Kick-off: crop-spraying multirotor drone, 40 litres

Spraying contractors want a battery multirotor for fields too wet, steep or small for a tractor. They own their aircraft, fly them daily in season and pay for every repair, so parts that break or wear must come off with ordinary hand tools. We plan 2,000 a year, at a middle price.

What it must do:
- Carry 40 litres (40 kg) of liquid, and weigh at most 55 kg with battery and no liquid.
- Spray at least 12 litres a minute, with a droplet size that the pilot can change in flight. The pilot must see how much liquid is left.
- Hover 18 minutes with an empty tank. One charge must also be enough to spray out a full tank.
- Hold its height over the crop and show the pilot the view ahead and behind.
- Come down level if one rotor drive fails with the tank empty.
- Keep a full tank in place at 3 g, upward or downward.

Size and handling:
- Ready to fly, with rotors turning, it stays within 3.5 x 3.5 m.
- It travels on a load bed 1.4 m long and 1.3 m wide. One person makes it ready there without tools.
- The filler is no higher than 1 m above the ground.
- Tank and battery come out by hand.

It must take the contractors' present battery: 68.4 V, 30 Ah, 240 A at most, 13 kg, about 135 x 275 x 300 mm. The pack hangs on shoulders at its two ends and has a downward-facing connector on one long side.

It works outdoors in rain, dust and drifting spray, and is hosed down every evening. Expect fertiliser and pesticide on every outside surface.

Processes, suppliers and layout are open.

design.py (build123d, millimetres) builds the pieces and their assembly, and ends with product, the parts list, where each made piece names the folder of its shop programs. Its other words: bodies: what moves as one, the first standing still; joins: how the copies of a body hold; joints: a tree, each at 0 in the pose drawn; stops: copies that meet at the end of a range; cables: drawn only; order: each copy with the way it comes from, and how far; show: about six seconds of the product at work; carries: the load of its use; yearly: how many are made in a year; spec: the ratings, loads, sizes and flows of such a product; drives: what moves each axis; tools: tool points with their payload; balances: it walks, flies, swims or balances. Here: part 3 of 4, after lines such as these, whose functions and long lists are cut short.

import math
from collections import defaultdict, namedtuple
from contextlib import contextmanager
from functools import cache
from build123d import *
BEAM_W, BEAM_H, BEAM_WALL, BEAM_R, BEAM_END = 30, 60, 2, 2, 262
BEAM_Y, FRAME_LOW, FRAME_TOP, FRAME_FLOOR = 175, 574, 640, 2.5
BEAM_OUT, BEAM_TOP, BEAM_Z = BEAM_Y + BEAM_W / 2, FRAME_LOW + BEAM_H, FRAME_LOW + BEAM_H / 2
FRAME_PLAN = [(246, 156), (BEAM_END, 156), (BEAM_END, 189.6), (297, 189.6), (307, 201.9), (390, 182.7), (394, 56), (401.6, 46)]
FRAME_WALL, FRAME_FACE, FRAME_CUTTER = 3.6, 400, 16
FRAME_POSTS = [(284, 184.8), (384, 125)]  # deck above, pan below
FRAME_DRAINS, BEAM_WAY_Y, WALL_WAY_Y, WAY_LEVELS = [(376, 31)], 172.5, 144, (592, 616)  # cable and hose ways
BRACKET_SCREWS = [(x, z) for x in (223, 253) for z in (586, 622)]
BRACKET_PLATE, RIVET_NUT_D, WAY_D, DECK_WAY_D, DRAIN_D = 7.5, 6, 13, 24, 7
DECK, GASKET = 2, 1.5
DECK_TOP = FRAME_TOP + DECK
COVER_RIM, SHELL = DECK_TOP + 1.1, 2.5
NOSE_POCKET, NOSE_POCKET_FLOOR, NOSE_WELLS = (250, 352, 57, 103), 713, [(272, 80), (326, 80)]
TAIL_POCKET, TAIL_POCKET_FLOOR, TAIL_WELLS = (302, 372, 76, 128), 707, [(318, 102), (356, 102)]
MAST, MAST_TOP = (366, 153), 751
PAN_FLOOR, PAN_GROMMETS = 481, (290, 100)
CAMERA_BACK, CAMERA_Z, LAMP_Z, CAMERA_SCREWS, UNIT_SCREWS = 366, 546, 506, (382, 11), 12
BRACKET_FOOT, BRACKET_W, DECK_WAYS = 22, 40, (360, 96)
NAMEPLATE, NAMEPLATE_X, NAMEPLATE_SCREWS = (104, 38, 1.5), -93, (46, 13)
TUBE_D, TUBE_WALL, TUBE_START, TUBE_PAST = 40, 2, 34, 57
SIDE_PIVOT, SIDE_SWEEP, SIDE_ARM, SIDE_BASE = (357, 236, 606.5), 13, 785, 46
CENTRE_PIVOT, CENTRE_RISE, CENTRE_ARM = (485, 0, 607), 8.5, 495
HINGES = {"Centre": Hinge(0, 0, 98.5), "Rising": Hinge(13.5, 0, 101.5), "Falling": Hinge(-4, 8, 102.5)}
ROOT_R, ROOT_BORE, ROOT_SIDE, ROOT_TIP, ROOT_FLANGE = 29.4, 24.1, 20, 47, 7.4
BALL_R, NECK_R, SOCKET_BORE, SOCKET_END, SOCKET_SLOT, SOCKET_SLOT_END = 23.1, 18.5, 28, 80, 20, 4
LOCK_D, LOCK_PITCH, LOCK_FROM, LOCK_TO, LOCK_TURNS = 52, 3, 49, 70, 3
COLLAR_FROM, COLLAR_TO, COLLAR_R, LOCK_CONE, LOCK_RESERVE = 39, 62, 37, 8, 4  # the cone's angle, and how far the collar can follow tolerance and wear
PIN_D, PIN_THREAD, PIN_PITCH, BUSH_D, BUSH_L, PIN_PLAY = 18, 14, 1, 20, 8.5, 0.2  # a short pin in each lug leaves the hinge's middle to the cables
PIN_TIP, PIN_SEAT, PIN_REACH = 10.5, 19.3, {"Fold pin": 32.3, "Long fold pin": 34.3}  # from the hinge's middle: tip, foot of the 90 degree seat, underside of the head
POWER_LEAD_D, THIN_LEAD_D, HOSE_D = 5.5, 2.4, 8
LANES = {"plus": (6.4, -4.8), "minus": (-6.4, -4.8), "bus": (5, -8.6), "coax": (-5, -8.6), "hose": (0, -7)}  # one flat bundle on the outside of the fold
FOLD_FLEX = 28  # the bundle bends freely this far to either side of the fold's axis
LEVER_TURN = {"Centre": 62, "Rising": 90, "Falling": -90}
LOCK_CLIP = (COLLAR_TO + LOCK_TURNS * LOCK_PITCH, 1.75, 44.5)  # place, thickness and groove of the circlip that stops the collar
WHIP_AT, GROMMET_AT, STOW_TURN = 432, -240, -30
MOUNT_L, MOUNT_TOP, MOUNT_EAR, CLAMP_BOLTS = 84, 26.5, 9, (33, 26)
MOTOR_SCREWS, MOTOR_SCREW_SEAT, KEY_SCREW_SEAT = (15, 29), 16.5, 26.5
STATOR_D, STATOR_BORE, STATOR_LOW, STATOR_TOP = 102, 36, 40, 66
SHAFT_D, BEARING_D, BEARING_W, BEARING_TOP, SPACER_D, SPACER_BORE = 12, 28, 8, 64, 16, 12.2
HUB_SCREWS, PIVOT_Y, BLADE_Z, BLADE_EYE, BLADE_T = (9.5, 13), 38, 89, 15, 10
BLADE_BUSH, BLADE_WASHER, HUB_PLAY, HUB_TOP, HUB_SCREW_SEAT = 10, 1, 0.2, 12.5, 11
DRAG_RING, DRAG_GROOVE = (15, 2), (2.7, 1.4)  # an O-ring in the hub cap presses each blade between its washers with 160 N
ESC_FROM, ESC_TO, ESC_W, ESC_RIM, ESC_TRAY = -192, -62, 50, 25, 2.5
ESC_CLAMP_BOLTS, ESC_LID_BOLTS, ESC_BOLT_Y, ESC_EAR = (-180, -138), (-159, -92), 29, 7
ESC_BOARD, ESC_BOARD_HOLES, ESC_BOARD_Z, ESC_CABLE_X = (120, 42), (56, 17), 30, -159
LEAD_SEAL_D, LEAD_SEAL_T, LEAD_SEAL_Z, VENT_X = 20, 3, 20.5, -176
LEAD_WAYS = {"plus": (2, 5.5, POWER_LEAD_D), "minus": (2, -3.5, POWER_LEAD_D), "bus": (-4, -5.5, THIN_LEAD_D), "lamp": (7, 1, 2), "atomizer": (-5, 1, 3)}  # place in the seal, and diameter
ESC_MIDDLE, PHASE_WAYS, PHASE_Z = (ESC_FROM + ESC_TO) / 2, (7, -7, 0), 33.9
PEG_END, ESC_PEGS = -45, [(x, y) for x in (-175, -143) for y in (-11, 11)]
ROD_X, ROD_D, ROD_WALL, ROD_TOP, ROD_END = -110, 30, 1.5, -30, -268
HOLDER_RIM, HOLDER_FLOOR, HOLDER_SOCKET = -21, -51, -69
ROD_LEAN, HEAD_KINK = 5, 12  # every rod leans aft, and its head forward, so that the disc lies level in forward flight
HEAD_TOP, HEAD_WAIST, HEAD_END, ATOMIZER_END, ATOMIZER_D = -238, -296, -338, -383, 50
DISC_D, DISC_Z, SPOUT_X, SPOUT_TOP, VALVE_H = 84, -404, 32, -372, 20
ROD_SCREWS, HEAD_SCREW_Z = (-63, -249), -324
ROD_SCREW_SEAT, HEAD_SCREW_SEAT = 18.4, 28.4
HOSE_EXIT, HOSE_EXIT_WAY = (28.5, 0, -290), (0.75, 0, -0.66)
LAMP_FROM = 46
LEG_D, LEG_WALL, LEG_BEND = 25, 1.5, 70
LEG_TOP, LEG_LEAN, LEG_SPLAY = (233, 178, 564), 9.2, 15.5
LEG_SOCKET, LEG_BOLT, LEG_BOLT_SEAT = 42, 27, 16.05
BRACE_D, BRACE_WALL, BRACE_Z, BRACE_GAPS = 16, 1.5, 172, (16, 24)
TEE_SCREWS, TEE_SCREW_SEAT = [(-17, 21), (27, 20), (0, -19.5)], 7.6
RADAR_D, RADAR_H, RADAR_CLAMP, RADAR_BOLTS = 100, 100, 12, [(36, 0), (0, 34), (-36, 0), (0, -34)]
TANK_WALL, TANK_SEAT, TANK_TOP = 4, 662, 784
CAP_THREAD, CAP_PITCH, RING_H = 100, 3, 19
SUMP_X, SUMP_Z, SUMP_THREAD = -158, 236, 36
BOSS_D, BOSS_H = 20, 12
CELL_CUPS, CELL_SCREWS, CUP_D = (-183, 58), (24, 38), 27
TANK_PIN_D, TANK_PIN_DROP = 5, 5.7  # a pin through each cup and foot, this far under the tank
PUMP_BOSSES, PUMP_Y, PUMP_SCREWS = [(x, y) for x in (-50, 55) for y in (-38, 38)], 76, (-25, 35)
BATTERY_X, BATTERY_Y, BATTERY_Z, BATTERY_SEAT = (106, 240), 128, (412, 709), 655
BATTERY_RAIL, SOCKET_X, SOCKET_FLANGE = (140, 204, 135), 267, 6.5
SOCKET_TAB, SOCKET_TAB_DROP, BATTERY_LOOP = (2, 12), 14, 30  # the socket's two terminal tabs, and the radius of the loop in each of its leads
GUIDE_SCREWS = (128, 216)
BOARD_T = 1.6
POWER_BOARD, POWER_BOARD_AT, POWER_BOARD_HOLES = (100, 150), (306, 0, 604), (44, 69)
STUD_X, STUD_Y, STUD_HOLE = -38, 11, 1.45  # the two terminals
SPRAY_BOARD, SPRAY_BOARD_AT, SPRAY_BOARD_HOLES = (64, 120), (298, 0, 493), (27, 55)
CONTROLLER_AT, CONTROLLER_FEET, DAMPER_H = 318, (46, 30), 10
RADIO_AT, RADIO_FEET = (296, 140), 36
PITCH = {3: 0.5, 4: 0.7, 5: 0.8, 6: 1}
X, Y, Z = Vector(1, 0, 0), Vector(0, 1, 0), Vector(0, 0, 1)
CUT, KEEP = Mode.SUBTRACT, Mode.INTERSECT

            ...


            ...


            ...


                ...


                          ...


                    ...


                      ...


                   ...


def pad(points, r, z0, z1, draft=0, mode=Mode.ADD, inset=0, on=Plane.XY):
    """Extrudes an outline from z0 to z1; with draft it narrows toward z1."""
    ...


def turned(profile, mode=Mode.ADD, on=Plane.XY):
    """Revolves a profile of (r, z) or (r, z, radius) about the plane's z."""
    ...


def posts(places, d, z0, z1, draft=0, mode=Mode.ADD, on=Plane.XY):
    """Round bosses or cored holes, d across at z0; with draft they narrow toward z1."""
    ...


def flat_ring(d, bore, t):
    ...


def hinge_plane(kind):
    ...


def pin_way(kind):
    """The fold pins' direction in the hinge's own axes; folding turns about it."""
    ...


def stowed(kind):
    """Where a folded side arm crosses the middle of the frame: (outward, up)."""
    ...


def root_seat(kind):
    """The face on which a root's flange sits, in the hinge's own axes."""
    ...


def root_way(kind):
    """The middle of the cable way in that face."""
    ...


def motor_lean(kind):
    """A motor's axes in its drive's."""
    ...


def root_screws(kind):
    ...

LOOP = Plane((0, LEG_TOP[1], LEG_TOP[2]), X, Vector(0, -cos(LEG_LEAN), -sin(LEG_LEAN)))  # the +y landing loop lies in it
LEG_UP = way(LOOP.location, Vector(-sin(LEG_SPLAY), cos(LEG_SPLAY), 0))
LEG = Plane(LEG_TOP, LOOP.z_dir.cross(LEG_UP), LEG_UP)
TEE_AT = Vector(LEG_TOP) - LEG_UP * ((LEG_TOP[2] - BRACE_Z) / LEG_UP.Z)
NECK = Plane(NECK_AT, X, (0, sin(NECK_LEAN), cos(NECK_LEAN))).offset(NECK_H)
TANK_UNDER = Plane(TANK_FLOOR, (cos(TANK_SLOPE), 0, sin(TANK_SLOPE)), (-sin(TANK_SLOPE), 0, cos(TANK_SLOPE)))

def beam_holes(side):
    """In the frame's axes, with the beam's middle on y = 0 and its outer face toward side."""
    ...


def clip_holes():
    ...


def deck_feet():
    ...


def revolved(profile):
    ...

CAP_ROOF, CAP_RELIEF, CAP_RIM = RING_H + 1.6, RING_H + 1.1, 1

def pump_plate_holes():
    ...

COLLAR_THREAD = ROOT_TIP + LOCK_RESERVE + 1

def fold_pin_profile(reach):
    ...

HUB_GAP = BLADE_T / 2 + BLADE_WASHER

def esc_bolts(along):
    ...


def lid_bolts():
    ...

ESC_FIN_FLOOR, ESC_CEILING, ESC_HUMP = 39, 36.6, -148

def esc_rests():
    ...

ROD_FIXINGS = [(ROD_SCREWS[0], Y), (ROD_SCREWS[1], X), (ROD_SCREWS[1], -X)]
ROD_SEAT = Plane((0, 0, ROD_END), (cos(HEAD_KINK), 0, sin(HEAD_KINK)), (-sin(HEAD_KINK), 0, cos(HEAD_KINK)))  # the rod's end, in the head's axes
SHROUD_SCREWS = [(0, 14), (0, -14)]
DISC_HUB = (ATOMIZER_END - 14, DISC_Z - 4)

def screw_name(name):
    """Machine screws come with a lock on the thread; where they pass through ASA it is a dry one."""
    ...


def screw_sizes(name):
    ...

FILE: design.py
@cache
def make_filler_strainer():
    return revolved([(0, -60), (33, -60, 6), (40.6, RING_H - 2), (42.2, RING_H - 2), (42.2, RING_H - 0.4), (39.6, RING_H - 0.4), (32.2, -59.2, 5), (0, -59.2)])

@cache
def make_tank_vent():
    """Its umbrella lies inside the cap: air comes in, and liquid doesn't get out."""
    return revolved([(0, -5.5), (2.6, -5.5), (3.7, -3), (3.02, -3), (3.02, 0), (10, 0), (10, 0.5), (3, 1.6), (0, 2)])


@cache
def make_drip_valve():
    return revolved([(1.6, -12), (2.6, -12), (3, -11.5), (3, 0), (6, 0), (6, VALVE_H - 5), (4.4, VALVE_H - 3), (4.4, VALVE_H), (1.6, VALVE_H)])


@cache
def make_cable_clip(d):
    with BuildPart() as clip:
        posts([(0, 0)], d + 3, -4, 4)
        posts([(d / 2 + 5.7, 0)], 11, -4, 4)
        posts([(0, 0)], d, -4, 4, mode=CUT)
        posts([(d / 2 + 5.7, 0)], 8.4, -4, 4, mode=CUT)
        pad(rect(-d, 0, -0.44 * d, 0.44 * d), 0, -4, 4, mode=CUT)
    return clip.part


@cache
def make_battery():
    """Hangs on its shoulders between the guides. The hook that its button works, and that catches in the socket, is left undrawn."""
    (x0, x1), y, (z0, z1) = BATTERY_X, BATTERY_Y, BATTERY_Z
    with BuildPart() as battery:
        pad(rect(x0, x1, -y, y), 10, z0, BATTERY_SEAT)
        pad(rect(BATTERY_RAIL[0], BATTERY_RAIL[1], -BATTERY_RAIL[2], BATTERY_RAIL[2]), 2, z0 + 4, BATTERY_SEAT)
        pad(rect(x0, x1, -137, 137), 10, BATTERY_SEAT, z1 - 22)
        pad(rect(x0 + 1, x1 - 1, -135, 135), 10, z1 - 22, z1, 14)
        pad([(x1 - 12, -66), (272, -66), (285, -50), (285, 50), (272, 66), (x1 - 12, 66)], 4, DECK_TOP + SOCKET_FLANGE + 1.5, z1 - 2, 1)
        pad(rect(SOCKET_X - 10.2, SOCKET_X + 10.2, -34.2, 34.2), 2, DECK_TOP, DECK_TOP + 26.2, mode=CUT)
        pad(rect(x0 + 22, x1 - 22, -96, 96), 10, z1, z1 - 14, 10, CUT)
        with BuildSketch(Plane.XY.offset(z0 + 16)):  # cooling grooves
            with Locations(((x0 + x1) / 2, 0)), GridLocations(x1 - x0, 16, 2, 14):
                Rectangle(6, 8)
        extrude(amount=BATTERY_SEAT - z0 - 40, mode=CUT)
        for s in (-1, 1):
            pad(rect(BATTERY_RAIL[0] + 8, BATTERY_RAIL[1] - 8, s * (y + 3), s * (y + 10)), 0, z0, FRAME_LOW - 30, mode=CUT)
            pad(rect(x0 + 14, x1 - 14, s * 135.5, s * 140), 0, z1 - 29, z1 - 27, mode=CUT)  # seam of the lid
        pad(rect(160, 184, -98, 98), 3, z1 - 8, z1 - 0.5)  # handle
        pad(rect(252, 276, -26, 26), 4, z1 - 3, z1 + 1, 10)  # latch button
    return battery.part


@cache
def make_battery_socket():
    """Fourteen blades: five plus, CAN high and low, two precharge, five minus. Its flange has a face seal, and shuts the deck's hole; the leads' lugs are bolted to two tabs under it."""
    with BuildPart() as socket:
        pad(rect(-15, 15, -50, 50), 3, 0, SOCKET_FLANGE)
        pad(rect(-10, 10, -34, 34), 2, SOCKET_FLANGE, 26, 1)
        for s in (1, -1):
            pad(rect(-1.5, 1.5, s * SOCKET_TAB[0], s * SOCKET_TAB[1]), 0, 0, -SOCKET_TAB_DROP)
        with BuildSketch(Plane.XY.offset(26)):
            with GridLocations(1, 4.4, 1, 14):
                Rectangle(14, 1.6)
        extrude(amount=-16, mode=CUT)
        posts([(0, -44), (0, 44)], 4, 0, SOCKET_FLANGE, mode=CUT)
    return socket.part


@cache
def make_cable_grommet():
    return revolved([(5, -2), (11, -2, 1), (11, 0), (8, 0), (8, SHELL), (10, SHELL), (10, SHELL + 1.5, 1), (5, SHELL + 1.5)])


@cache
def make_cable_sleeve(d, bore, length):
    """Pushed into a hole of d up to its flange."""
    return revolved([(bore / 2, 1.5), (d / 2 + 1, 1.5, 0.6), (d / 2 + 1, 0), (d / 2 + 0.1, 0), (d / 2 + 0.1, -length), (bore / 2, -length)])


@cache
def make_phase_grommet():
    with BuildPart() as grommet:
        pad(rect(-11, 11, -3.8, 3.8), 3, 0.1, 1.6)
        posts([(y, 0) for y in PHASE_WAYS], 5.8, 0.1, -2.4)
        posts([(y, 0) for y in PHASE_WAYS], 4.4, 1.6, -2.4, mode=CUT)
    return grommet.part


@cache
def make_rivet_nut():
    """Flush with the beam's face."""
    r = RIVET_NUT_D / 2
    return revolved([(2, 0), (r + 0.01, 0), (r + 0.01, -BEAM_WALL), (r, -BEAM_WALL), (r, -9), (2, -9)])


@cache
def make_lock_circlip():
    _, t, groove = LOCK_CLIP
    with BuildPart() as clip:
        turned(rect(groove / 2, groove / 2 + 5, 0, t))
        pad(rect(groove / 2, groove / 2 + 6.5, -8, 8), 2, 0, t)
        pad(rect(0, 40, -2, 2), 0, 0, t, mode=CUT)
        posts(paired([(groove / 2 + 3.3, 5)]), 2.5, 0, t, mode=CUT)
    return clip.part


@cache
def make_sump_seal():
    return flat_ring(SUMP_THREAD + 0.2, 20, 2)


# ---------------------------------------------------------------- putting it together, in order

places, bodies, order, joins, joints, stops, drives, cables = defaultdict(list), defaultdict(list), [[]], [], [], [], [], []
bodies["frame"] = []
FLIP, HALF_TURN = Rot(180, 0, 0), Rot(0, 0, 180)
ENDS = {"tail": Location(), "nose": HALF_TURN}
ARMS = {"nose": ("nose", "Centre", 1), "front left": ("nose", "Rising", -1), "rear left": ("tail", "Falling", 1),  # end, hinge, and spin seen from above
        "tail": ("tail", "Centre", -1), "rear right": ("tail", "Rising", -1), "front right": ("nose", "Falling", 1)}


def listed(v): return [round(c, 4) for c in Vector(v)]


def copies(piece, spots, body="frame"):
    names = [f"{piece}-{len(places[piece]) + k + 1}" for k in range(len(spots))]
    places[piece] += spots
    bodies[body] += names
    return names


def step(names, come, travel):
    order[-1].append({"put": names, "from": listed(come), "travel": travel} if order[-1] else {"put": names})


def fit(piece, spot, come=Z, travel=60, body="frame"):
    """Places one copy, or several that go in the same way, and notes the step."""
    names = copies(piece, spot if isinstance(spot, list) else [spot], body)
    step(names, come, travel)
    return names if isinstance(spot, list) else names[0]


def screw(piece, frame, spots, out=Z, body="frame", travel=0):
    """Screws whose heads bear at spots of a frame and look toward out."""
    spots = [frame * Plane(p, z_dir=out).location for p in spots]
    return fit(screw_name(piece), spots, way(frame, out), travel or screw_sizes(piece)[2] + 2, body)


def at(spots, z): return [(x, y, z) for x, y in spots]


@contextmanager
def aside(name, come, travel):
    order.append([])
    yield
    steps = order.pop()
    order[-1].append({"group": name, "steps": steps})
    step(["@" + name], come, travel)


def join(how, first, *others):
    joins.extend([first, other, how] for other in others)


def joint(name, kind, on, moves, frame, axis=Z, **words):
    joints.append({"name": name, "type": kind, "on": on, "moves": moves, "at": listed(frame.position), "axis": listed(way(frame, axis)), **words})


def hinge_place(arm):
    end, kind, _ = ARMS[arm]
    return ENDS[end] * hinge_plane(kind).location


def pin_name(kind): return "Long fold pin" if HINGES[kind].skew else "Fold pin"
def pin_places(arm): return [hinge_place(arm) * Plane((0, 0, 0), Y, pin_way(ARMS[arm][1]) * s).location for s in (1, -1)]
def arm_length(arm): return CENTRE_ARM if ARMS[arm][1] == "Centre" else SIDE_ARM


def drive_place(arm):
    along = way(hinge_place(arm), Z)
    return Plane(point(hinge_place(arm), 0, 0, arm_length(arm)), along, along.cross(Z.cross(along))).location


def motor_place(arm):
    return drive_place(arm) * motor_lean(ARMS[arm][1])


def aft(arm):
    """-1 if the drive's y points to the nose, else 1."""
    return 1 if way(drive_place(arm), Y).X > -0.5 else -1


def holder_place(arm):
    return drive_place(arm) * Pos(0, 0, PEG_END) * Rot(ROD_LEAN * aft(arm), 0, 0) * Pos(0, 0, -PEG_END)


def head_place(arm):
    return holder_place(arm) * Pos(ROD_X, 0, ROD_END) * Rot(0, 0, 90 * aft(arm)) * ROD_SEAT.location.inverse()


def fit_frame():
    fit("End frame", ENDS["tail"])
    for piece, side in (("Left beam", -1), ("Right beam", 1)):
        beam = Pos(0, side * BEAM_Y, 0)
        with aside(piece.lower(), -X, 60):
            name = fit(piece, beam)
            for out in (Z, side * Y):
                join("crimp", name, *fit("Rivet nut", [beam * Plane(h.at, z_dir=out).location for h in beam_holes(side) if h.d == RIVET_NUT_D and h.along == -out], out, 12))
    fit("End frame", ENDS["nose"], -X, 60)
    for side, turn in zip((1, -1), ENDS.values()):
        legs = {1: turn * LEG.location, -1: turn * Plane((-LEG_TOP[0], *LEG_TOP[1:]), (-LEG.x_dir.X, LEG.x_dir.Y, LEG.x_dir.Z), (-LEG_UP.X, LEG_UP.Y, LEG_UP.Z)).location}
        with aside(f"gear {side}", side * Y, 60):
            fit("Landing loop", turn * LOOP.location)
            for hand, leg in legs.items():
                fit("Leg bracket" if hand > 0 else "Mirrored leg bracket", leg, way(leg, Z), 50)
                screw("Leg bolt", leg, [(LEG_BOLT_SEAT, 0, -LEG_BOLT)], X)
                fit("Lock nut", leg * Plane((-LEG_BOLT_SEAT, 0, -LEG_BOLT), z_dir=-X).location, way(leg, -X), 12)
        screw("Bracket screw", turn, [(s * x, BEAM_OUT + BRACKET_PLATE, z) for x, z in BRACKET_SCREWS for s in (1, -1)], Y)
        plate = Pos(NAMEPLATE_X, side * BEAM_OUT, BEAM_Z) * Plane((0, 0, 0), X, side * Y).location
        fit("Nameplate", plate, side * Y, 20)
        screw("Rod screw", plate, at(four(*NAMEPLATE_SCREWS), NAMEPLATE[2]))
    tees = [Vector(sx * TEE_AT.X, sy * TEE_AT.Y, TEE_AT.Z) for sx, sy in four(1, 1)]
    hub = Pos(0, 0, BRACE_Z)
    with aside("radar", -Z, 200):
        radar = copies("Radar", [hub * Pos(0, 0, -RADAR_CLAMP)]) + copies("Radar scanner", [hub * Pos(0, 0, -RADAR_CLAMP)], "scanner")
        step(radar, Z, 0)
        lower = fit("Radar clamp", hub * FLIP)
        braces = fit("Brace", [Plane(hub.position + (t - hub.position).normalized() * BRACE_GAPS[0], Z, t - hub.position).location for t in tees])
        upper = fit("Radar clamp", hub)
        screw("Radar bolt", hub, at(RADAR_BOLTS, RADAR_CLAMP))
    join("clamp", lower, *braces)
    join("clamp", upper, *braces)
    joint("radar scan", "hinge", "frame", "scanner", hub * Pos(0, 0, -RADAR_CLAMP - 22))
    drives.append({"joint": "radar scan", "by": radar, "rated": 0.03, "peak": 0.08, "speed": 5400})
    for (sx, sy), tee, brace in zip(four(1, 1), tees, braces):
        up, inward = Vector(sx * LEG_UP.X, sy * LEG_UP.Y, LEG_UP.Z), (hub.position - tee).normalized()
        half = Plane(tee, up, up.cross(inward)).location
        for piece, spot in (("Tee back", half * FLIP), ("Tee front", half)):
            join("clamp", fit(piece, spot, way(spot, Z), 30), f"Landing loop-{1 if sy > 0 else 2}", brace)
        screw("Plastic screw", half, at(TEE_SCREWS, TEE_SCREW_SEAT))
        if (sx, sy) == (-1, -1):
            for rise in (70, 275):
                join("clamp", fit("Leg cable clip", Plane(tee + up * rise, X - up * up.X, up).location, X - up * up.X, 30), "Landing loop-2")
        if sx < 0:
            for run in (75, 280)[:1 + (sy < 0)]:
                join("clamp", fit("Brace cable clip", Plane(tee + inward * run, Z, inward).location, Z, 30), brace)


def fit_end(end):
    turn, nose = ENDS[end], end == "nose"
    frame = f"End frame-{1 + nose}"
    for arm, (where, kind, _) in ARMS.items():
        if where == end:
            hinge = hinge_place(arm)
            join("press", frame, fit("Deck sleeve", hinge * root_way(kind), way(hinge * root_way(kind), Z), 10))
            with aside(arm + " root", way(hinge, Z), 30):
                root = fit(f"{kind} root", hinge)
                for side in pin_places(arm):
                    join("press", root, fit("Fold bush", side * Pos(0, 0, PIN_REACH[pin_name(kind)] - PIN_PLAY), way(side, Z), 15))
            screw("Root screw", hinge * root_seat(kind).location, at(root_screws(kind), ROOT_FLANGE))
    for x, y in ((FRAME_PLAN[0][0], WALL_WAY_Y), (BEAM_END, BEAM_WAY_Y)):
        spots = [turn * Plane((x + FRAME_WALL + (FRAME_TOP - z + WAY_D / 2) * tan(1), s * y, z), Y, X).location for z in WAY_LEVELS for s in (1, -1)]
        join("press", frame, *fit("Frame sleeve", spots, way(turn, X), 6))
    join("press", frame, *fit("Lead sleeve", [turn * Pos(x, y, FRAME_LOW) * FLIP for x, y in paired(FRAME_DRAINS)[not nose:]], -Z, 6))
    board = turn * Pos(POWER_BOARD_AT)
    fit("Power board", board, Z, 70)
    screw("Board screw", board, at(four(*POWER_BOARD_HOLES), BOARD_T))
    bracket = turn * Pos(CAMERA_BACK + DECK, 0, FRAME_LOW - DECK) * HALF_TURN
    camera, lamp = (turn * Plane((CAMERA_BACK, 0, z), Y, X).location for z in (CAMERA_Z, LAMP_Z))
    if nose:
        with aside("lamp bracket", -Z, 30):
            join("press", fit("Lamp bracket", bracket), *fit("Small clinch nut", [lamp * Pos(s * UNIT_SCREWS, 0, -DECK) * FLIP for s in (-1, 1)], way(turn, -X), 6))
    else:
        fit("Camera bracket", bracket, -Z, 30)
    screw("Frame screw", turn, at(paired([CAMERA_SCREWS]), FRAME_LOW - DECK), -Z)
    fit("Camera", camera, way(turn, X), 30)
    screw("Board screw", camera, [(s * UNIT_SCREWS, 0, -DECK) for s in (-1, 1)], -Z)
    with aside(f"{end} pan", -Z, 110):
        fit("Belly pan", turn)
        fit("Cable grommet", [turn * Pos(x, y, PAN_FLOOR) for x, y in paired([PAN_GROMMETS])], -Z, 20)
        if nose:
            fit("Spray board", turn * Pos(SPRAY_BOARD_AT), Z, 100)
            screw("Post screw", turn * Pos(SPRAY_BOARD_AT), at(four(*SPRAY_BOARD_HOLES), BOARD_T))
    screw("Pan screw", turn, at(paired(FRAME_POSTS), FRAME_LOW - SHELL), -Z)
    if nose:
        fit("Lamp bar", lamp, way(turn, X), 30)
        screw("Board screw", lamp, [(s * UNIT_SCREWS, 0, 4) for s in (-1, 1)], travel=42)
    wells = paired(NOSE_WELLS if nose else TAIL_WELLS)
    with aside(f"{end} deck", Z, 60):
        deck = fit(f"{end.title()} deck", turn * Pos(0, 0, FRAME_TOP))
        join("press", deck, *fit("Clinch nut", [turn * Pos(x, y, FRAME_TOP) * FLIP for x, y in wells], -Z, 10))
        if nose:
            join("press", deck, *fit("Small clinch nut", [turn * Pos(x, y, FRAME_TOP) * FLIP for x, y in deck_feet()], -Z, 10))
            join("press", deck, *fit("Deck sleeve", [turn * Pos(x, y, DECK_TOP) for x, y in paired([DECK_WAYS])], Z, 10))
        else:
            fit("Battery socket", Pos(SOCKET_X, 0, DECK_TOP), Z, 20)
            screw("Cover screw", turn, at(paired([(SOCKET_X, 44)]), FRAME_TOP), -Z)
    screw("Frame screw", turn, at(paired(FRAME_POSTS), DECK_TOP))
    if nose:
        controller = turn * Pos(CONTROLLER_AT, 0, DECK_TOP)
        fit("Damper", [controller * Pos(x, y) for x, y in four(*CONTROLLER_FEET)], Z, 10)
        fit("Flight controller", controller * Pos(0, 0, DAMPER_H), Z, 40)
        screw("Small screw", controller, at(four(*CONTROLLER_FEET), DAMPER_H + 3))
        radio = turn * Pos(*RADIO_AT, DECK_TOP)
        fit("Radio", radio, Z, 30)
        screw("Small screw", radio, [(s * RADIO_FEET, 0, 2) for s in (-1, 1)])
    join("glue", deck, fit(f"{end.title()} gasket", turn * Pos(0, 0, DECK_TOP), Z, 60))
    with aside(f"{end} cover", Z, 90):
        cover = fit(f"{end.title()} cover", turn)
        if nose:
            fit("RTK antenna", [turn * Pos(x, y, MAST_TOP) for x, y in paired([MAST])], Z, 20)
            fit("Antenna nut", [turn * Pos(x, y, MAST_TOP - SHELL) * FLIP for x, y in paired([MAST])], -Z, 115)
    screw("Cover screw", turn, at(wells, DECK_TOP + SHELL))
    floor = NOSE_POCKET_FLOOR if nose else TAIL_POCKET_FLOOR
    join("press", cover, *fit(f"{end.title()} insert", [turn * Pos(0, s * wells[-1][1], floor) for s in (1, -1)], Z, 20))


def fit_sides():
    cells = []
    for side, turn in zip((1, -1), ENDS.values()):
        clip = turn * Plane((0, 0, 0), Y, X).location
        with aside(f"clip {side}", side * Y, 30):
            name = fit("Stowage clip", clip)
            join("glue", name, *fit("Clip liner", [clip * Pos(*stowed(kind)) for kind in ("Rising", "Falling")], way(clip, Z), 25))
        screw("Frame screw", clip, [h.at for h in clip_holes()], X)
        fit("Battery guide", Location() if side > 0 else Pos(BATTERY_RAIL[0] + BATTERY_RAIL[1], 0, 0) * HALF_TURN, Z, 70)
        screw("Frame screw", Location(), [(x, side * BEAM_Y, BEAM_TOP + 3.2) for x in GUIDE_SCREWS])
        for x in CELL_CUPS:
            cell = Pos(x, side * BEAM_Y, BEAM_TOP) * Rot(0, 0, 180 * (x > 0))
            cells.append((fit("Load cell", cell, Z, 30), cell))
            screw("Cap screw", cell, [(s, 0, 15) for s in CELL_SCREWS])
    return cells


SENSOR = Plane((-198, 12, 330), Y, -X)


def fit_tank(cells):
    under, neck, sump = TANK_UNDER.location, NECK.location, Pos(SUMP_X, 0, SUMP_Z) * FLIP
    with aside("tank", Z, 620):
        tank = fit("Tank", Location())
        feet = fit("Tank foot", [Pos(cell.position.X, cell.position.Y, TANK_SEAT) * FLIP for _, cell in cells], -Z, 20)
        join("weld", tank, *feet, *fit("Weld boss", [under * Pos(x, y) * FLIP for x, y in PUMP_BOSSES], -TANK_UNDER.z_dir, 20), fit("Weld boss", SENSOR.location, -X, 20))
        join("weld", tank, fit("Filler ring", neck, NECK.z_dir, 20), fit("Sump ring", sump, -Z, 20))
        with aside("sump", -Z, 30):
            join("press", fit("Sump filter", sump), fit("Sump seal", sump * Pos(0, 0, 17.6), Z, 20))
        fit("Level sensor", SENSOR.offset(BOSS_H).location * HALF_TURN, -X, 20)
        screw("Boss screw", SENSOR.location, [(0, 0, BOSS_H + 3)])
        plate = under * Pos(0, 0, -BOSS_H - DECK)
        with aside("pumps", -TANK_UNDER.z_dir, 40):
            fit("Pump plate", plate)
            fit("Pump", [plate * Pos(0, s * PUMP_Y) for s in (1, -1)], -TANK_UNDER.z_dir, 20)
            fit("Flow meter", plate, -TANK_UNDER.z_dir, 20)
            screw("Frame screw", plate, at(pump_plate_holes()[4:], DECK))
        screw("Boss screw", plate, at(PUMP_BOSSES, 0), -Z)
    for foot, (cell, spot) in zip(feet, cells):  # the pins tie the tank to the cells' free ends only, so it is still weighed
        out = Y * math.copysign(1, spot.position.Y)
        head = Plane((spot.position.X, spot.position.Y, TANK_SEAT - TANK_PIN_DROP), X, out).offset(CUP_D / 2)
        join("press", cell, foot)
        join("snap", cell, fit("Tank pin", head.location, out, 40))
    join("rests", fit("Filler strainer", neck, NECK.z_dir, 90), "Filler ring-1")
    with aside("cap", NECK.z_dir, 30):
        name = fit("Filler cap", neck, body="cap")
        join("snap", name, fit("Tank vent", neck * Pos(0, 0, CAP_ROOF) * FLIP, -NECK.z_dir, 30, "cap"))
        join("press", name, fit("Cap seal", neck * Pos(0, 0, CAP_ROOF - 2), -NECK.z_dir, 25, "cap"))
    joint("filler cap", "screw", "frame", "cap", neck, pitch=CAP_PITCH, range=[0, 2520], comes_out=True, holds_by=["Cap seal-1", "Filler ring-1"])
    fit("Battery", Location(), Z, 340, "battery")
    joint("battery", "slide", "frame", "battery", Pos(sum(BATTERY_X) / 2, 0, BATTERY_SEAT), range=[0, 320], comes_out=True)
    stops.append({"joint": "battery", "at": 0, "between": ["Battery-1", "Battery guide-1"]})


def fit_motor(arm, drive):
    up, body, rotor = way(drive, Z), arm + " arm", arm + " rotor"
    with aside(arm + " motor", up, 40):
        base = fit("Motor base", drive, body=body)
        for z in (BEARING_TOP - BEARING_W, MOUNT_TOP):
            rings = copies("Bearing outer ring", [drive * Pos(0, 0, z)], body) + copies("Bearing inner ring", [drive * Pos(0, 0, z)], rotor)
            step(rings, -up, 45)
            join("press", base, rings[0])
            if z > MOUNT_TOP:
                fit("Bearing spacer", drive * Pos(0, 0, MOUNT_TOP + BEARING_W), -up, 40, rotor)
        stator = fit("Stator", drive, up, 35, body)
        join("glue", base, stator)
        with aside(arm + " bell", up, 60):
            bell = fit("Motor bell", drive, body=rotor)
            magnets = fit("Magnet ring", drive, -up, 20, rotor)
            shaft = fit("Motor shaft", drive, up, 60, rotor)
        join("glue", bell, magnets)
        join("press", shaft, bell)
        join("snap", shaft, fit("Shaft clip", drive * Pos(0, 0, MOUNT_TOP - 1.1), way(drive, -X), 60, rotor))
    joint(rotor, "hinge", body, rotor, drive * Pos(0, 0, 45), Z * ARMS[arm][2])
    drives.append({"joint": rotor, "by": [stator, magnets], "rated": 7, "peak": 16, "speed": 21600})


def fit_propeller(arm, drive):
    up, rotor, middle = way(drive, Z), arm + " rotor", drive * Pos(0, 0, BLADE_Z)
    lower = fit("Hub base", middle * FLIP, up, 20, rotor)
    for k, s in enumerate((1, -1), 1):
        pivot, name = middle * Pos(0, s * PIVOT_Y), f"{arm} blade {k}"
        fit("Blade bush", pivot * Pos(0, 0, -HUB_GAP), up, 20, rotor)
        fit("Blade washer", pivot * Pos(0, 0, -HUB_GAP), up, 20, rotor)
        blade = fit("Anticlockwise blade" if ARMS[arm][2] > 0 else "Clockwise blade", pivot * HALF_TURN, up, 60, name)
        washer = fit("Blade washer", pivot * Pos(0, 0, BLADE_T / 2), up, 20, rotor)
        fit("Drag ring", pivot * Pos(0, 0, HUB_GAP + (HUB_PLAY + DRAG_GROOVE[1]) / 2), up, 20, rotor)
        joint(name, "hinge", rotor, name, pivot, -s * Z, range=[0, 180], holds_by=[washer, blade])
        stops.extend({"joint": name, "at": end, "between": [blade, lower]} for end in (0, 180))
    fit("Hub cap", middle, up, 20, rotor)
    screw("Hub screw", middle, at(four(*HUB_SCREWS), HUB_SCREW_SEAT), body=rotor)
    screw("Blade screw", middle, at(paired([(0, PIVOT_Y)]), HUB_TOP), body=rotor)


def fit_atomizer(arm):
    hanger, foot, body, spinner = holder_place(arm), head_place(arm), arm + " arm", arm + " disc"
    rod, along, down = hanger * Pos(ROD_X, 0), way(hanger, -Z), way(foot, -Z)
    holder = fit("Rod holder", hanger, along, 50, body)
    screw("Plastic screw", hanger, at(ESC_PEGS, PEG_END - SHELL), -Z, body)
    tube = fit("Drop rod", rod * Pos(0, 0, ROD_END), along, 50, body)
    head = fit("Atomizer head", foot, along, 40, body)
    join("glue", tube, holder, head)
    for z, out in ROD_FIXINGS:
        screw("Rod screw", rod, [out * ROD_SCREW_SEAT + Z * z], out, body)
    motor = copies("Atomizer motor", [foot], body) + copies("Atomizer shaft", [foot], spinner)
    step(motor, down, 50)
    for s in (1, -1):
        screw("Board screw", foot, [(0, s * HEAD_SCREW_SEAT, HEAD_SCREW_Z)], s * Y, body)
    with aside(arm + " shroud", down, 40):
        fit("Disc shroud", foot, body=body)
        fit("Drip valve", foot * Pos(SPOUT_X, 0, SPOUT_TOP), -down, 15, body)
    screw("Board screw", foot, at(SHROUD_SCREWS, ATOMIZER_END - 2), -Z, body)
    fit("Atomizer disc", foot, down, 25, spinner)
    screw("Board screw", foot, [(0, 0, DISC_HUB[1] - 2)], -Z, spinner)
    joint(spinner, "hinge", body, spinner, foot * Pos(0, 0, ATOMIZER_END + 12))
    drives.append({"joint": spinner, "by": motor, "rated": 0.1, "peak": 0.3, "speed": 84000})


def fit_arm(arm):
    end, kind, _ = ARMS[arm]
    hinge, drive, body, lock = hinge_place(arm), drive_place(arm), arm + " arm", arm + " lock"
    along, up, pin = way(hinge, Z), way(drive, Z), pin_way(kind)
    root, skewed = f"{kind} root-{1 if end == 'tail' else 2}", kind == "Falling"
    with aside(body, along, 80):
        socket = fit("Skew arm socket" if skewed else "Arm socket", hinge, body=body)
        collar = fit("Mirrored lock collar" if skewed else "Lock collar", hinge * Rot(0, 0, LEVER_TURN[kind]), along, 50, lock)
        circlip = fit("Lock circlip", hinge * Pos(0, 0, LOCK_CLIP[0]) * Rot(0, 0, -90), along, 15, body)
        join("snap", socket, circlip)
        join("press", socket, fit("Cable bung", hinge * Pos(0, 0, TUBE_START - 3), along, 55, body))
        tube = fit(f"{kind} arm tube", drive, along, 55, body)
        join("glue", socket, tube)
        if end == "nose" and kind != "Centre":
            join("clamp", tube, fit("Whip antenna", drive * Pos(WHIP_AT - SIDE_ARM, 0), along, SIDE_ARM - WHIP_AT + 70, body))
        join("press", tube, fit("Tube grommet", drive * Pos(GROMMET_AT, 0), up, 15, body))
        fit("Tip lamp", drive * Plane((TUBE_PAST, 0, 0), Z, X).location, along, 15, body)
        fit("Lamp cap", drive * Plane((LAMP_FROM, 0, 0), Z, X).location, along, 30, body)
        screw("Rod screw", drive, [(LAMP_FROM + 5, 0, -22.6)], -Z, body)
        motor, which = motor_place(arm), "Centre" if kind == "Centre" else "Side"
        with aside(arm + " mount", way(motor, Z), 30):
            mount = fit(f"{which} motor mount", motor, body=body)
            fit_motor(arm, motor)
            screw("Cap screw", motor, at(four(*MOTOR_SCREWS), MOTOR_SCREW_SEAT), -Z, body, 42)
        cap = fit(f"{which} mount cap", motor * FLIP, way(motor, -Z), 30, body)
        screw("Frame screw", motor, [(0, 0, -KEY_SCREW_SEAT)], -Z, body, 24)
        screw("Cap screw", motor, at(four(*CLAMP_BOLTS), -MOUNT_EAR), -Z, body)
        with aside(arm + " controller", way(drive * Rot(0, -10, 0), Z), 40):  # lowered from inboard, clear of the leaning motor
            tray = fit("Controller tray", drive, body=body)
            leads = drive * Pos(ESC_CABLE_X, 0, LEAD_SEAL_Z)
            seal = fit("Lead seal", leads, -up, 30, body)
            join("press", tray, seal)
            if kind == "Centre":
                join("press", seal, fit("Blanking plug", leads * Pos(*LEAD_WAYS["atomizer"][:2], LEAD_SEAL_T), up, 15, body))
            join("glue", tray, fit("Vent patch", drive * Pos(VENT_X, 0, ESC_RIM), up, 15, body))
            fit("Controller O-ring", drive, up, 15, body)
            fit("Controller board", drive * Pos(ESC_MIDDLE, 0, ESC_BOARD_Z), up, 20, body)
            screw("Post screw", drive, at(esc_rests(), ESC_BOARD_Z + BOARD_T), Z, body)
            with aside(arm + " housing", up, 30):
                lid = fit("Controller housing", drive, body=body)
                join("glue", lid, *fit("Thermal pad", [drive * Pos(ESC_MIDDLE + 27, y, ESC_CEILING) for y in (-13.6, 13.6)], -up, 20, body))
            join("press", lid, fit("Phase grommet", drive * Plane((ESC_TO - 0.25, 0, PHASE_Z), Y, X).location, way(drive, X), 6, body))
            screw("Lid screw", drive, at(lid_bolts(), ESC_RIM - ESC_TRAY - 2), -Z, body)
        clamp = fit("Controller clamp", drive * (FLIP if aft(arm) > 0 else Pos(sum(ESC_CLAMP_BOLTS), 0) * HALF_TURN * FLIP), -up, 30, body)
        screw("Plastic screw", drive, at(esc_bolts(ESC_CLAMP_BOLTS), -ESC_EAR), -Z, body)
        for half in (mount, cap, tray, clamp):
            join("clamp", half, tube)
        if kind != "Centre":
            fit_atomizer(arm)
        fit_propeller(arm, motor)
    for side in pin_places(arm):  # the fold pins' journals are greased; their threads take thread lock and 30 N m
        fit(pin_name(kind), side, way(side, Z), 30, body)
    joint(lock, "screw", body, lock, hinge * Pos(0, 0, LOCK_FROM), pitch=LOCK_PITCH, range=[0, 360 * LOCK_TURNS], holds_by=[collar, root])
    stops.append({"joint": lock, "at": 360 * LOCK_TURNS, "between": [collar, circlip]})
    first = {lock: 360 * LOCK_TURNS}
    if kind != "Centre":  # the folded blades are swung clear of the body
        first[arm + " rotor"] = STOW_TURN
    if kind == "Rising":  # the arm that shares its side goes down first
        other = next(a for a, (e, k, _) in ARMS.items() if k == "Falling" and e != end)
        first |= {other + " lock": 360 * LOCK_TURNS, other + " rotor": STOW_TURN, other + " fold": HINGES["Falling"].fold}
    # the collar holds the open arm; folded, a side arm lies in its clip and a centre arm hangs
    joint(arm + " fold", "hinge", "frame", body, hinge, pin, range=[0, HINGES[kind].fold], after=first, holds_by=[collar, root])
    stops.extend({"joint": arm + " fold", "at": angle, "between": [socket, root]} for angle in (0, HINGES[kind].fold))


fit_frame()
for end in ENDS:
    fit_end(end)
fit_tank(fit_sides())
for arm in ARMS:
    fit_arm(arm)


# ---------------------------------------------------------------- cables and hoses
# The arms' hoses are 8 x 5 polyurethane, and their leads fine-stranded with silicone jackets.
# Rails
#   68.4 V (78.3 V full), 240 A: battery, with its own switch and protection -> socket -> two 25 mm2 leads -> studs of the tail power board
#       -> a 16 mm2 trunk through each side beam -> studs of the nose power board. The battery's switch cuts every drive; the stop button is on the handset.
#   12 V, 3.3 A, nose power board: floodlight 20 W, radar 12 W, spray board 3 W, camera 2 W.
#   12 V, 3.3 A, tail power board: flight controller 8 W and radio 6 W (through the bus trunk), camera 2 W.
#   12 V, 1 A, each controller board: gate drivers and tip lamp. 3.3 V on the controller and spray boards for their processors.
#   The power boards and the spray board are potted. Their plugs and studs are sealed with neutral-cure silicone once joined; it peels off for repair.
# Drives
#   Six rotors, at 95 kg 30 A from the battery and 45 A a phase (90 A peak): XT90 on a power board -> 6 mm2 pair through hinge and tube -> controller board -> three 4 mm2 phase leads. Sensorless; no brakes.
#   Four atomizers, 2.2 A: fused outlet and speed signal of the arm's controller board -> down the rod. Drivers and Hall sensors are in the motors.
#   Two pumps, 1.5 A: fused outlets and speed signals of the spray board, which a fused XT30 of the nose power board feeds. Drivers are in the pumps.
#   Radar scanner: driver and encoder in the radar; 12 V and CAN from the nose power board, along a brace and a leg.
# Sensors
#   CAN joins the flight controller, battery, six controller boards, spray board and radar; each power board ends it with 120 ohms.
#   Four load cells, flow meter and level sensor -> spray board. RTK antennas -> flight controller. Whip antennas -> radio.
# Liquid: sump filter -> two pumps -> flow meter -> four hoses, through the end frames, hinges, tubes and rods -> anti-drip valves -> jets on the discs' hubs. Air follows through the cap's vent.

RED, DARK, HOSE = "red rubber", "black rubber", "#303032 plastic"
HOSE_LOOP = (-88, 30)  # place and radius of the loop in which each pump's hose turns back into the flow meter


def via(frame, *points, body="frame"):
    """Points (x, y, z) of a frame; a fourth item is the direction there."""
    return [(body, point(frame, *p[:3]), way(frame, p[3]) if p[3:] else None) for p in points]


def cable(d, finish, *runs):
    """Where a point has no direction, the cable follows its neighbours."""
    marks = [mark for run in runs for mark in run]
    spots = [marks[0][1], *(m[1] for m in marks), marks[-1][1]]
    toward = lambda a, b: (b - a).normalized() if (b - a).length else b - a
    cables.append({"d": d, "finish": finish, "through": [[body, listed(p), listed((heading or toward(a, p) + toward(p, b)).normalized())] for (body, p, heading), a, b in zip(marks, spots, spots[2:])]})


def backward(run):
    return [(body, p, heading and -heading) for body, p, heading in run[::-1]]


TAIL, NOSE, PUMPS = ENDS["tail"], ENDS["nose"], TANK_UNDER.location * Pos(0, 0, -BOSS_H - DECK)
BOARD_TOP = POWER_BOARD_AT[2] + BOARD_T


def on_board(x, y, high, heading=None, board=POWER_BOARD_AT):
    return (board[0] + x, board[1] + y, board[2] + BOARD_T + high, *([heading] if heading else []))

def through_hinge(arm, lane):
    """From inside the end frame, between the pins and into the tube. The bung holds each lead; it slides in the frame's sleeve, behind which it has 10 mm of slack."""
    (x, y), kind, hinge = LANES[lane], ARMS[arm][1], hinge_place(arm)
    return via(hinge * root_way(kind), (x, y + 2, -6, Z)) + via(hinge, (x, y, -FOLD_FLEX, Z)) + via(hinge, (x, y, FOLD_FLEX, Z), (x, y, 40, Z), body=arm + " arm")


def in_arm(arm, *points):
    return via(drive_place(arm), *points, body=arm + " arm")


def in_seal(lead, heading):
    x, y, _ = LEAD_WAYS[lead]
    return ESC_CABLE_X + x, y, LEAD_SEAL_Z, heading


def wire_arm(arm):
    end, kind, _ = ARMS[arm]
    turn, hole, under = ENDS[end], ESC_CABLE_X, ESC_BOARD_Z - 1.6
    for lane, finish, pole in (("plus", RED, 1), ("minus", DARK, 0)):
        x, (dx, y, d) = 10.9 * pole, LEAD_WAYS[lane]
        lead = {"Rising": [on_board(x - 22, 75, 6, Y), (318 + x, 140, 606)], "Falling": [on_board(22 - x, -75, 6, -Y), (340 - x / 2, -140, 606)],
                "Centre": [on_board(12 + x, 75, 6, Y), on_board(12 + x, 90, 6, Y), (342 + x / 2, 116 - x, 612 + x / 2, X), (363, 85, 614 + x, -Y), (363, 38 - x, 614 + x / 2, -Y), (377, 6 - x, 599, (1, -0.5, -0.5))]}[kind]
        cable(d, finish, via(turn, *lead), through_hinge(arm, lane), in_arm(arm, (hole - 60, y, 2, X), (hole - 16, y, 2, X), in_seal(lane, Z), (hole + dx, y, ESC_BOARD_Z, Z)))
    socket = {"Rising": [on_board(27, 33, 10, Z), (337, 52, 626), (345, 140, 614)], "Falling": [on_board(27, 13, 10, Z), (337, -8, 626), (345, -140, 614)],
              "Centre": [on_board(42, 13, 10, Z), (360, 8, 622), (380, -6, 606)]}[kind]
    cable(THIN_LEAD_D, DARK, via(turn, *socket), through_hinge(arm, "bus"), in_arm(arm, (hole - 60, -9, 8, X), (hole - 14, -6, 11), in_seal("bus", Z), (hole + 2, -11, under - 1.2, X - Y), (hole + 11, -17.8, under)))
    cable(LEAD_WAYS["lamp"][2], DARK, in_arm(arm, (hole + 4.5, 15.7, under), (hole + 4.5, 9, under - 0.6), in_seal("lamp", -Z), (hole + 16, 1, 11, X), (0, 0, 5, X), (TUBE_PAST - 1.5, 0, 0, X)))
    for k, y in enumerate(PHASE_WAYS):
        cable(4.5, DARK, in_arm(arm, (ESC_MIDDLE + 10 + 17 * k, 0.46 * y, PHASE_Z, X), (ESC_MIDDLE + 52, 0.66 * y, PHASE_Z, X), (ESC_TO - 3, y, PHASE_Z, X), (ESC_TO + 2, y, PHASE_Z, X)),
              via(motor_place(arm), (-47, y, 35.6, (1, 0, 0.35)), (-41, y, STATOR_LOW - 1.2, (1, 0, 0.8)), body=arm + " arm"))
    if kind != "Centre":
        cable(LEAD_WAYS["atomizer"][2], DARK, in_arm(arm, (hole - 14.2, 17.8, under), (hole - 7, 12.5, under - 1.4), in_seal("atomizer", -Z), (hole + 8, 10, -4), (ROD_X - 14, 7, -6), (ROD_X - 2, 6, -20, -Z)),
              via(holder_place(arm), (ROD_X - 4, 5, HOLDER_SOCKET - 20, -Z), (ROD_X - 7, 0, ROD_END + 6, -Z), body=arm + " arm"), via(head_place(arm), (0, 7 * aft(arm), HEAD_WAIST - 5, -Z), body=arm + " arm"))


def lay_hose(arm):
    end, kind, _ = ARMS[arm]
    inboard = 1 if kind == "Rising" else -1  # the arm's side, in its own end's axes
    side, rear = inboard * (1 if end == "tail" else -1), end == "tail"
    z, x, y = WAY_LEVELS[0], 100.5 - 9 * (not rear), side * 150
    rise = via(PUMPS, (46, side * 10, -11 - 11 * (not rear), X), (84 + 9 * (not rear), side * 50, -11 - 11 * (not rear), side * Y))
    rise += via(TAIL, (x, side * 104, 284), (x, side * 131, 322, Z), (x, side * 133, 400, Z), (x, y, z - 75, Z), (x, y, z - 35, Z), (x + (35 if rear else -35), y, z, X if rear else -X))
    wall = via(ENDS[end], (205, inboard * 150, z, X), (FRAME_PLAN[0][0] - 2, inboard * WALL_WAY_Y, z, X), (FRAME_PLAN[0][0] + 10, inboard * WALL_WAY_Y, z, X), (305, inboard * 146, z + 4, X))
    drop = in_arm(arm, (ESC_CABLE_X - 80, 0, -9, X), (ROD_X - 50, -4, -2), (ROD_X - 23, -3, 3, X), (ROD_X + 1.5, -2, -22, -Z))
    drop += via(holder_place(arm), (ROD_X + 1.5, -2, HOLDER_SOCKET - 20, -Z), (ROD_X, 0, ROD_END + 27, -Z), body=arm + " arm")
    drop += via(head_place(arm), (3.2, 0, ROD_END + 2, (0.45, 0, -0.9)), (HOSE_EXIT[0] - 3, 0, HOSE_EXIT[2] + 2.6, HOSE_EXIT_WAY), (36, 0, HEAD_WAIST - 18, -Z), (33.5, 0, HEAD_END), (SPOUT_X, 0, SPOUT_TOP + VALVE_H, -Z), body=arm + " arm")
    cable(HOSE_D, HOSE, rise, wall, through_hinge(arm, "hose"), drop)


def through_beam(side, z):
    """From the tail frame to the nose frame."""
    return via(TAIL, (BEAM_END + 7, side * BEAM_WAY_Y, z, -X), (0, side * BEAM_WAY_Y, z, -X), (-BEAM_END - 7, side * BEAM_WAY_Y, z, -X))


def up_to_controller(side, y):
    """From the nose frame, through its deck, to a plug of the flight controller."""
    return via(NOSE, (DECK_WAYS[0], side * DECK_WAYS[1], FRAME_TOP - 4, Z), (DECK_WAYS[0], side * DECK_WAYS[1], 665, Z), (356, side * 55, 699, -side * Y), (CONTROLLER_AT + 34, y, DECK_TOP + DAMPER_H + 29, -Z))


def wire_frame():
    low, high = WAY_LEVELS
    spray = lambda x, y, up=10: on_board(x, y, up, Z, SPRAY_BOARD_AT)
    for side, finish in ((1, RED), (-1, DARK)):
        # each battery lead lies in a loop, so that its lug is bolted to the stud before the deck goes down
        r, tab = BATTERY_LOOP, DECK_TOP - SOCKET_TAB_DROP / 2 - 0.5
        loop = [(SOCKET_X + r - r * cos(a), side * (STUD_Y + r + r * sin(a)), tab - 4 - a / 90, (sin(a), side * cos(a), 0)) for a in range(0, 271, 45)]
        cable(10, finish, via(TAIL, (SOCKET_X, side * SOCKET_TAB[1], tab, side * Y), *loop, on_board(STUD_X, side * STUD_Y, 15, (-1, 0, -0.3))))
        cable(8.5, finish, via(TAIL, on_board(STUD_X, side * STUD_Y, 14.5, side * Y), (270, side * 78, 617), (296, side * 135, 608, side * Y)), through_beam(side, low),
              via(NOSE, (296, -side * 135, 608, side * Y), (268 - side * 7, -side * 60, 627, side * Y), (268 - side * 7, -side * 14, 629, side * Y), on_board(STUD_X, side * STUD_Y, 14.5, (side * 0.4, side, -0.6))))
    cable(3, DARK, via(TAIL, (SOCKET_X + 9, 0, DECK_TOP, -Z), (296, 0, 630, X), (322, 4, 631), (332, 17, 628), on_board(27, 23, 10, -Z)))
    cable(5, DARK, via(TAIL, on_board(42, 23, 10, Z), (353, 0, 630, -Y), (320, -120, 624), (300, -160, 620)), through_beam(-1, high), via(NOSE, (305, 160, 620), (345, 115, 620)), up_to_controller(1, 22))
    cable(4, DARK, via(NOSE, on_board(42, 23, 10, Z), (355, 0, 629, -Y), (358, -70, 624, -Y)), up_to_controller(-1, -22))
    cable(3, DARK, via(NOSE, (RADIO_AT[0], RADIO_AT[1] - 25, 653, -Y), (299, 80, 658, -Y), (299, 35, 664, -Y)))
    for end, turn in ENDS.items():
        for s, start, plug in ((1, (376, 21, CAMERA_Z + 6, Y), -5), (-1, (385, -31, LAMP_Z + 17, Z), -15))[:1 + (end == "nose")]:
            x, y = FRAME_DRAINS[0]
            cable(3, DARK, via(turn, start, (x, s * y, FRAME_LOW - 8, Z), (x, s * y, FRAME_LOW + 18, Z), (364, (s * y + plug) / 2, 622), on_board(42, plug, 10, -Z)))
    for s, arm in ((1, "front left"), (-1, "front right")):
        cable(3, DARK, via(NOSE, (MAST[0], s * MAST[1], MAST_TOP - 10, -Z), (MAST[0], s * MAST[1], 700, -Z), (350, s * 115, 672), (342, s * 60, 664, -s * Y), (342, s * 35, 664, -s * Y)))
        radio = [(RADIO_AT[0] + 30, RADIO_AT[1] - 10 + 5 * s, 656, X), (350, 116 + 4 * s, 658), (DECK_WAYS[0] + 5 * s, DECK_WAYS[1] + 6, FRAME_TOP, -Z)]
        radio += [(358, 125, 620), (347, 160, 612)] if s > 0 else [(345, 70, 633), (335, -100, 633), (340, -150, 614)]
        x = WHIP_AT - SIDE_ARM
        cable(THIN_LEAD_D, DARK, via(NOSE, *radio), through_hinge(arm, "coax"), in_arm(arm, (x - 60, 9, -2, X), (x - 12, 3, -7), (x, 0, -TUBE_D / 2, -Z)))

    # the spray board's feed and bus come down through the frame's floor
    cable(4.5, DARK, via(NOSE, spray(0, 53), (308, 20, 538), (304, -100, FRAME_LOW, Z), (296, -98, 612), (289, -78, 631, Y), on_board(-19.5, -62, 12, -Z)))
    cable(4, DARK, via(NOSE, spray(-27, 12), (290, 70, 540), (290, 110, FRAME_LOW, Z), (308, 96, 622), (342, 52, 630), on_board(42, 33, 10, -Z)))
    for k, (x, s) in enumerate((x, s) for x in CELL_CUPS for s in (1, -1)):
        far, lane = x > 0, WALL_WAY_Y + 2.5 - 5 * (x > 0)
        x += math.copysign(30, -x)
        cable(3, DARK, via(TAIL, (x, s * 164, BEAM_TOP + 8, -s * Y), (x - 4, s * 152, BEAM_TOP - 2), (x - 25, s * 154, high + 4 * far, -X), (-215, s * 152, high + 4 * far, -X), (-244, s * lane, high, -X)),
              via(NOSE, (260, -s * lane, high, X), (284, -s * (122 - 5 * far), 600), (286, -s * (112 - 5 * far), FRAME_LOW, -Z), (290, -s * 30 - 40, 535), (*spray(-10 + 20 * far, -43.5 + 5.5 * s)[:3], -Z)))

    # tank harness, through the right grommet of the nose pan
    gx, gy = PAN_GROMMETS
    down = lambda plug, dx, dy: via(NOSE, plug, (gx + dx, -gy + 28, 528 + dx + dy), (gx + dx, dy - gy, PAN_FLOOR + 14, -Z), (gx + dx, dy - gy, PAN_FLOOR - 6, -Z))
    flank = lambda n: via(TAIL, (-232, 118 + n, 420), (-210, 128 + n, 372), (-165, 122 + n, 308), (-100, 112 + n, 268))
    cable(4.5, DARK, down(spray(-12, 34), 2.4, 0), flank(0), via(PUMPS, (0, 112, -14, X), (70, 108, -20), (92, 92, -26, -Y), (72, PUMP_Y, -32, -X)))
    cable(4.5, DARK, down(spray(8, 34), -2.4, 0), flank(5), via(PUMPS, (0, 117, -14, X), (80, 112, -30), (108, 60, -40, -Y), (108, -50, -40, -Y), (72, -PUMP_Y, -32, -X)))
    cable(3, DARK, down(spray(-27, -8), 0, -3.4), flank(9), via(PUMPS, (-52, 60, 5), (-10, 42, 5), (0, 34, -6), (4, 20, -15, -Y)))
    cable(3, DARK, down(spray(-27, -23), 0, 3.4), via(TAIL, (-235, 45, 410), (-217, 14, 372, -Z), (-215, 12, 350, -Z)))

    # radar, along the front left brace and leg
    clips = [(spot, d / 2 + 5.7) for name, d in (("Brace cable clip", BRACE_D), ("Leg cable clip", LEG_D)) for spot in places[name] if spot.position.Y < 0]
    runs = [via(spot, (r, 0, 0, Z * s)) for (spot, r), s in zip((clips[1], clips[0], *clips[2:]), (-1, -1, 1, 1))]
    cable(8, DARK, via(Pos(0, 0, BRACE_Z), (0, 21, -RADAR_CLAMP, Z), (0, 21, 8, Z), (-30, -16, 34)), *runs,
          via(NOSE, (252, 150, 452), (gx, gy, PAN_FLOOR - 8, Z), (gx, gy, PAN_FLOOR + 14, Z), (325, 110, FRAME_LOW, Z), (342, 92, 620), (336, 46, 631, -Y), on_board(27, 23, 10, -Z)))

    for s in (1, -1):
        spout = Vector(cos(50), s * sin(50), 0)
        cable(12, HOSE, via(Pos(SUMP_X, 0, SUMP_Z - 30), (*(spout * 46), spout)), via(PUMPS, (-84, s * PUMP_Y, -32, X)))
        (x, r), outlet, lane = HOSE_LOOP, PUMP_Y - 40, 10
        dip = (outlet - lane) * cos(45)
        loop = [(x + r * sin(a), s * lane, -20 - r * (1 - cos(a)), (cos(a), 0, -sin(a))) for a in range(135, 361, 45)]
        cable(8, HOSE, via(PUMPS, (-40, s * outlet, -44, -s * Y), (-40 - dip, s * lane, -44 - dip, -X - Z), *loop, (-34, s * lane, -20, X)))


for arm, (_, kind, _) in ARMS.items():
    wire_arm(arm)
    if kind != "Centre":
        lay_hose(arm)
wire_frame()

BLACK, A2 = "#262628 plastic", "stainless steel 304"


def made(name, material, finish, **words): return {"folder": name.lower().replace(" ", "_"), "material": material, "finish": finish, **words}
def bought(name, grams, finish, **words): return {"bought": name, "grams": grams, "finish": finish, **words}
def thread(d, a, b, pitch=None, male=False): return {"male": male, "d": d, "pitch": pitch or PITCH[d], "from": list(a), "to": list(b)}
def tapped(d, spots, z0, z1): return [thread(d, (x, y, z0), (x, y, z1)) for x, y in spots]


PLANNED = {"Arm socket": [thread(LOCK_D, (0, 0, LOCK_FROM), (0, 0, LOCK_TO), LOCK_PITCH, True)], "Lock collar": [thread(LOCK_D, (0, 0, COLLAR_THREAD), (0, 0, COLLAR_TO), LOCK_PITCH)],
           "Filler ring": [thread(CAP_THREAD, (0, 0, 6), (0, 0, RING_H), CAP_PITCH, True)], "Filler cap": [thread(CAP_THREAD, (0, 0, CAP_RIM), (0, 0, CAP_ROOF), CAP_PITCH)]}
PLANNED |= {"Mirrored lock collar": PLANNED["Lock collar"]}
PLANNED |= {name: PLANNED["Arm socket"] + [thread(PIN_THREAD, listed(pin_way(kind) * s * PIN_SEAT), listed(pin_way(kind) * s * SOCKET_SLOT / 2), PIN_PITCH) for s in (1, -1)]
            for name, kind in (("Arm socket", "Centre"), ("Skew arm socket", "Falling"))}
PLANNED |= {name: [thread(PIN_THREAD, (0, 0, PIN_TIP), (0, 0, fold_pin_profile(reach)[3][1]), PIN_PITCH, True)] for name, reach in PIN_REACH.items()}
MADE = {
    "End frame": ("aluminium A380", "#2b2b2d paint"),
    "Left beam": ("aluminium 6063-T6", "#2b2b2d paint"),
    "Right beam": ("aluminium 6063-T6", "#2b2b2d paint"),
    "Leg bracket": ("aluminium A380", "#2b2b2d paint"),
    "Mirrored leg bracket": ("aluminium A380", "#2b2b2d paint"),
    "Landing loop": ("aluminium 6061-T6", "black paint"),
    "Brace": ("aluminium 6061-T6", "#2b2b2d anodised"),
    "Tee front": ("PA6-GF30", "#262628 plastic"),
    "Tee back": ("PA6-GF30", "#262628 plastic"),
    "Radar clamp": ("PA6-GF30", "#262628 plastic"),
    "Nameplate": ("aluminium 5052-H32", "#3a3a3c paint"),
    "Stowage clip": ("PA6-GF30", "#262628 plastic"),
    "Clip liner": ("rubber EPDM", "black rubber"),
    "Battery guide": ("PA6-GF30", "#262628 plastic"),
    "Nose deck": ("aluminium 5052-H32", "#2b2b2d paint"),
    "Tail deck": ("aluminium 5052-H32", "#2b2b2d paint"),
    "Nose gasket": ("foam", "black foam"),
    "Tail gasket": ("foam", "black foam"),
    "Nose cover": ("ASA", "#f98a3c plastic"),
    "Tail cover": ("ASA", "#f98a3c plastic"),
    "Nose insert": ("TPE", "#48484a plastic"),
    "Tail insert": ("TPE", "#303032 plastic"),
    "Belly pan": ("ASA", "#262628 plastic"),
    "Lamp bracket": ("aluminium 5052-H32", "#2b2b2d paint"),
    "Camera bracket": ("aluminium 5052-H32", "#2b2b2d paint"),
    "Power board": ("FR4", "green"),
    "Spray board": ("FR4", "green"),
    "Controller board": ("FR4", "green"),
    "Tank": ("HDPE", "#d6d6d6 plastic"),
    "Weld boss": ("HDPE", "#d6d6d6 plastic"),
    "Tank foot": ("HDPE", "#d6d6d6 plastic"),
    "Filler ring": ("HDPE", "#d6d6d6 plastic"),
    "Sump ring": ("HDPE", "#d6d6d6 plastic"),
    "Filler cap": ("PP", "#38383a plastic"),
    "Cap seal": ("rubber FKM", "black rubber"),
    "Sump seal": ("rubber FKM", "black rubber"),
    "Pump plate": ("aluminium 5052-H32", "#2b2b2d paint"),
    "Centre root": ("aluminium A380", "#2b2b2d paint"),
    "Rising root": ("aluminium A380", "#2b2b2d paint"),
    "Falling root": ("aluminium A380", "#2b2b2d paint"),
    "Arm socket": ("aluminium 6061-T6", "#2b2b2d anodised"),
    "Skew arm socket": ("aluminium 6061-T6", "#2b2b2d anodised"),
    "Lock collar": ("aluminium 6061-T6", "#2b2b2d anodised"),
    "Mirrored lock collar": ("aluminium 6061-T6", "#2b2b2d anodised"),
    "Fold pin": ("stainless steel 304", "blackened steel"),
    "Long fold pin": ("stainless steel 304", "blackened steel"),
    "Cable bung": ("rubber EPDM", "black rubber"),
    "Fold bush": ("phosphor bronze", "bronze"),
    "Centre motor mount": ("aluminium A380", "#2b2b2d paint"),
    "Centre mount cap": ("aluminium A380", "#2b2b2d paint"),
    "Side motor mount": ("aluminium A380", "#2b2b2d paint"),
    "Side mount cap": ("aluminium A380", "#2b2b2d paint"),
    "Motor base": ("aluminium A380", "#2b2b2d paint"),
    "Motor bell": ("aluminium A380", "#2b2b2d paint"),
    "Motor shaft": ("stainless steel 420", "stainless steel"),
    "Bearing spacer": ("aluminium 6061-T6", "aluminium"),
    "Hub base": ("aluminium A380", "#2b2b2d paint"),
    "Hub cap": ("aluminium A380", "#2b2b2d paint"),
    "Blade bush": ("stainless steel 303", "stainless steel"),
    "Blade washer": ("acetal (POM)", "black plastic"),
    "Anticlockwise blade": ("PA6-GF30", "#1c1c1e plastic"),
    "Clockwise blade": ("PA6-GF30", "#1c1c1e plastic"),
    "Controller housing": ("aluminium A380", "#2b2b2d paint"),
    "Controller tray": ("PA6-GF30", "#262628 plastic"),
    "Lead seal": ("silicone", "black rubber"),
    "Controller clamp": ("PA6-GF30", "#262628 plastic"),
    "Lamp cap": ("PC", "clear"),
    "Rod holder": ("PA6-GF30", "#262628 plastic"),
    "Drop rod": ("aluminium 6061-T6", "#2b2b2d anodised"),
    "Atomizer head": ("PA6-GF30", "#38383a plastic"),
    "Disc shroud": ("acetal (POM)", "#262628 plastic"),
    "Atomizer disc": ("acetal (POM)", "#262628 plastic"),
}
BOUGHT = {
    "Rising arm tube": bought("roll-wrapped carbon fibre tube 40 x 2, cut and drilled for a rising arm", 295, "#1e1e20 plastic", material="carbon fibre"),
    "Falling arm tube": bought("roll-wrapped carbon fibre tube 40 x 2, cut and drilled for a falling arm", 295, "#1e1e20 plastic", material="carbon fibre"),
    "Centre arm tube": bought("roll-wrapped carbon fibre tube 40 x 2, short, cut and drilled", 190, "#1e1e20 plastic", material="carbon fibre"),
    "Stator": bought("frameless brushless outrunner motor 10220, 68 V, 60 rpm/V, sensorless", 620, "copper"),
    "Magnet ring": bought("frameless brushless outrunner motor 10220, 68 V, 60 rpm/V, sensorless", 290, "#232325 paint"),
    "Bearing outer ring": {"bought": "BEARING 6001"},
    "Bearing inner ring": {"bought": "BEARING 6001"},
    "Shaft clip": {"bought": "DIN6799 9"},
    "Thermal pad": bought("thermal pad 46 x 9 x 3.5, 5 W/mK, self-adhesive", 4, "grey rubber", material="silicone"),
    "Tip lamp": bought("LED navigation lamp 12 V 2 W", 10, "white plastic"),
    "Tube grommet": bought("oval blind grommet 12", 2, "black rubber", material="rubber EPDM"),
    "Cable grommet": bought("cable grommet 16", 2, "black rubber", material="rubber EPDM"),
    "Frame sleeve": bought("push-in cable grommet 13", 1, "black rubber", material="rubber EPDM"),
    "Lead sleeve": bought("push-in cable grommet 7", 0.2, "black rubber", material="rubber EPDM"),
    "Deck sleeve": bought("push-in cable grommet 24", 1, "black rubber", material="rubber EPDM"),
    "Phase grommet": bought("three-way motor lead grommet", 1, "black rubber", material="silicone"),
    "Rivet nut": bought("blind rivet nut M4, flush head, stainless A2", 1, "stainless steel", threads=[thread(4, (0, 0, 0), (0, 0, -9))]),
    "Lock circlip": bought("stainless circlip for a 47 shaft", 8, "blackened steel", material="stainless spring steel 301", flexible=True),
    "Drag ring": {"bought": "ORING 15x2", "material": "rubber EPDM"},
    "Controller O-ring": bought("O-ring 106 x 2, silicone, 50 Shore A", 1.3, "black rubber", material="silicone"),
    "Vent patch": bought("vent 8 mm, IP67: ePTFE membrane on a self-adhesive polyester carrier", 0.1, "white plastic", material="PET"),
    "Blanking plug": bought("nylon blanking plug 3 mm", 0.1, BLACK, material="PA6"),
    "Whip antenna": bought("whip antenna 2.4 GHz with tube clip", 30, BLACK),
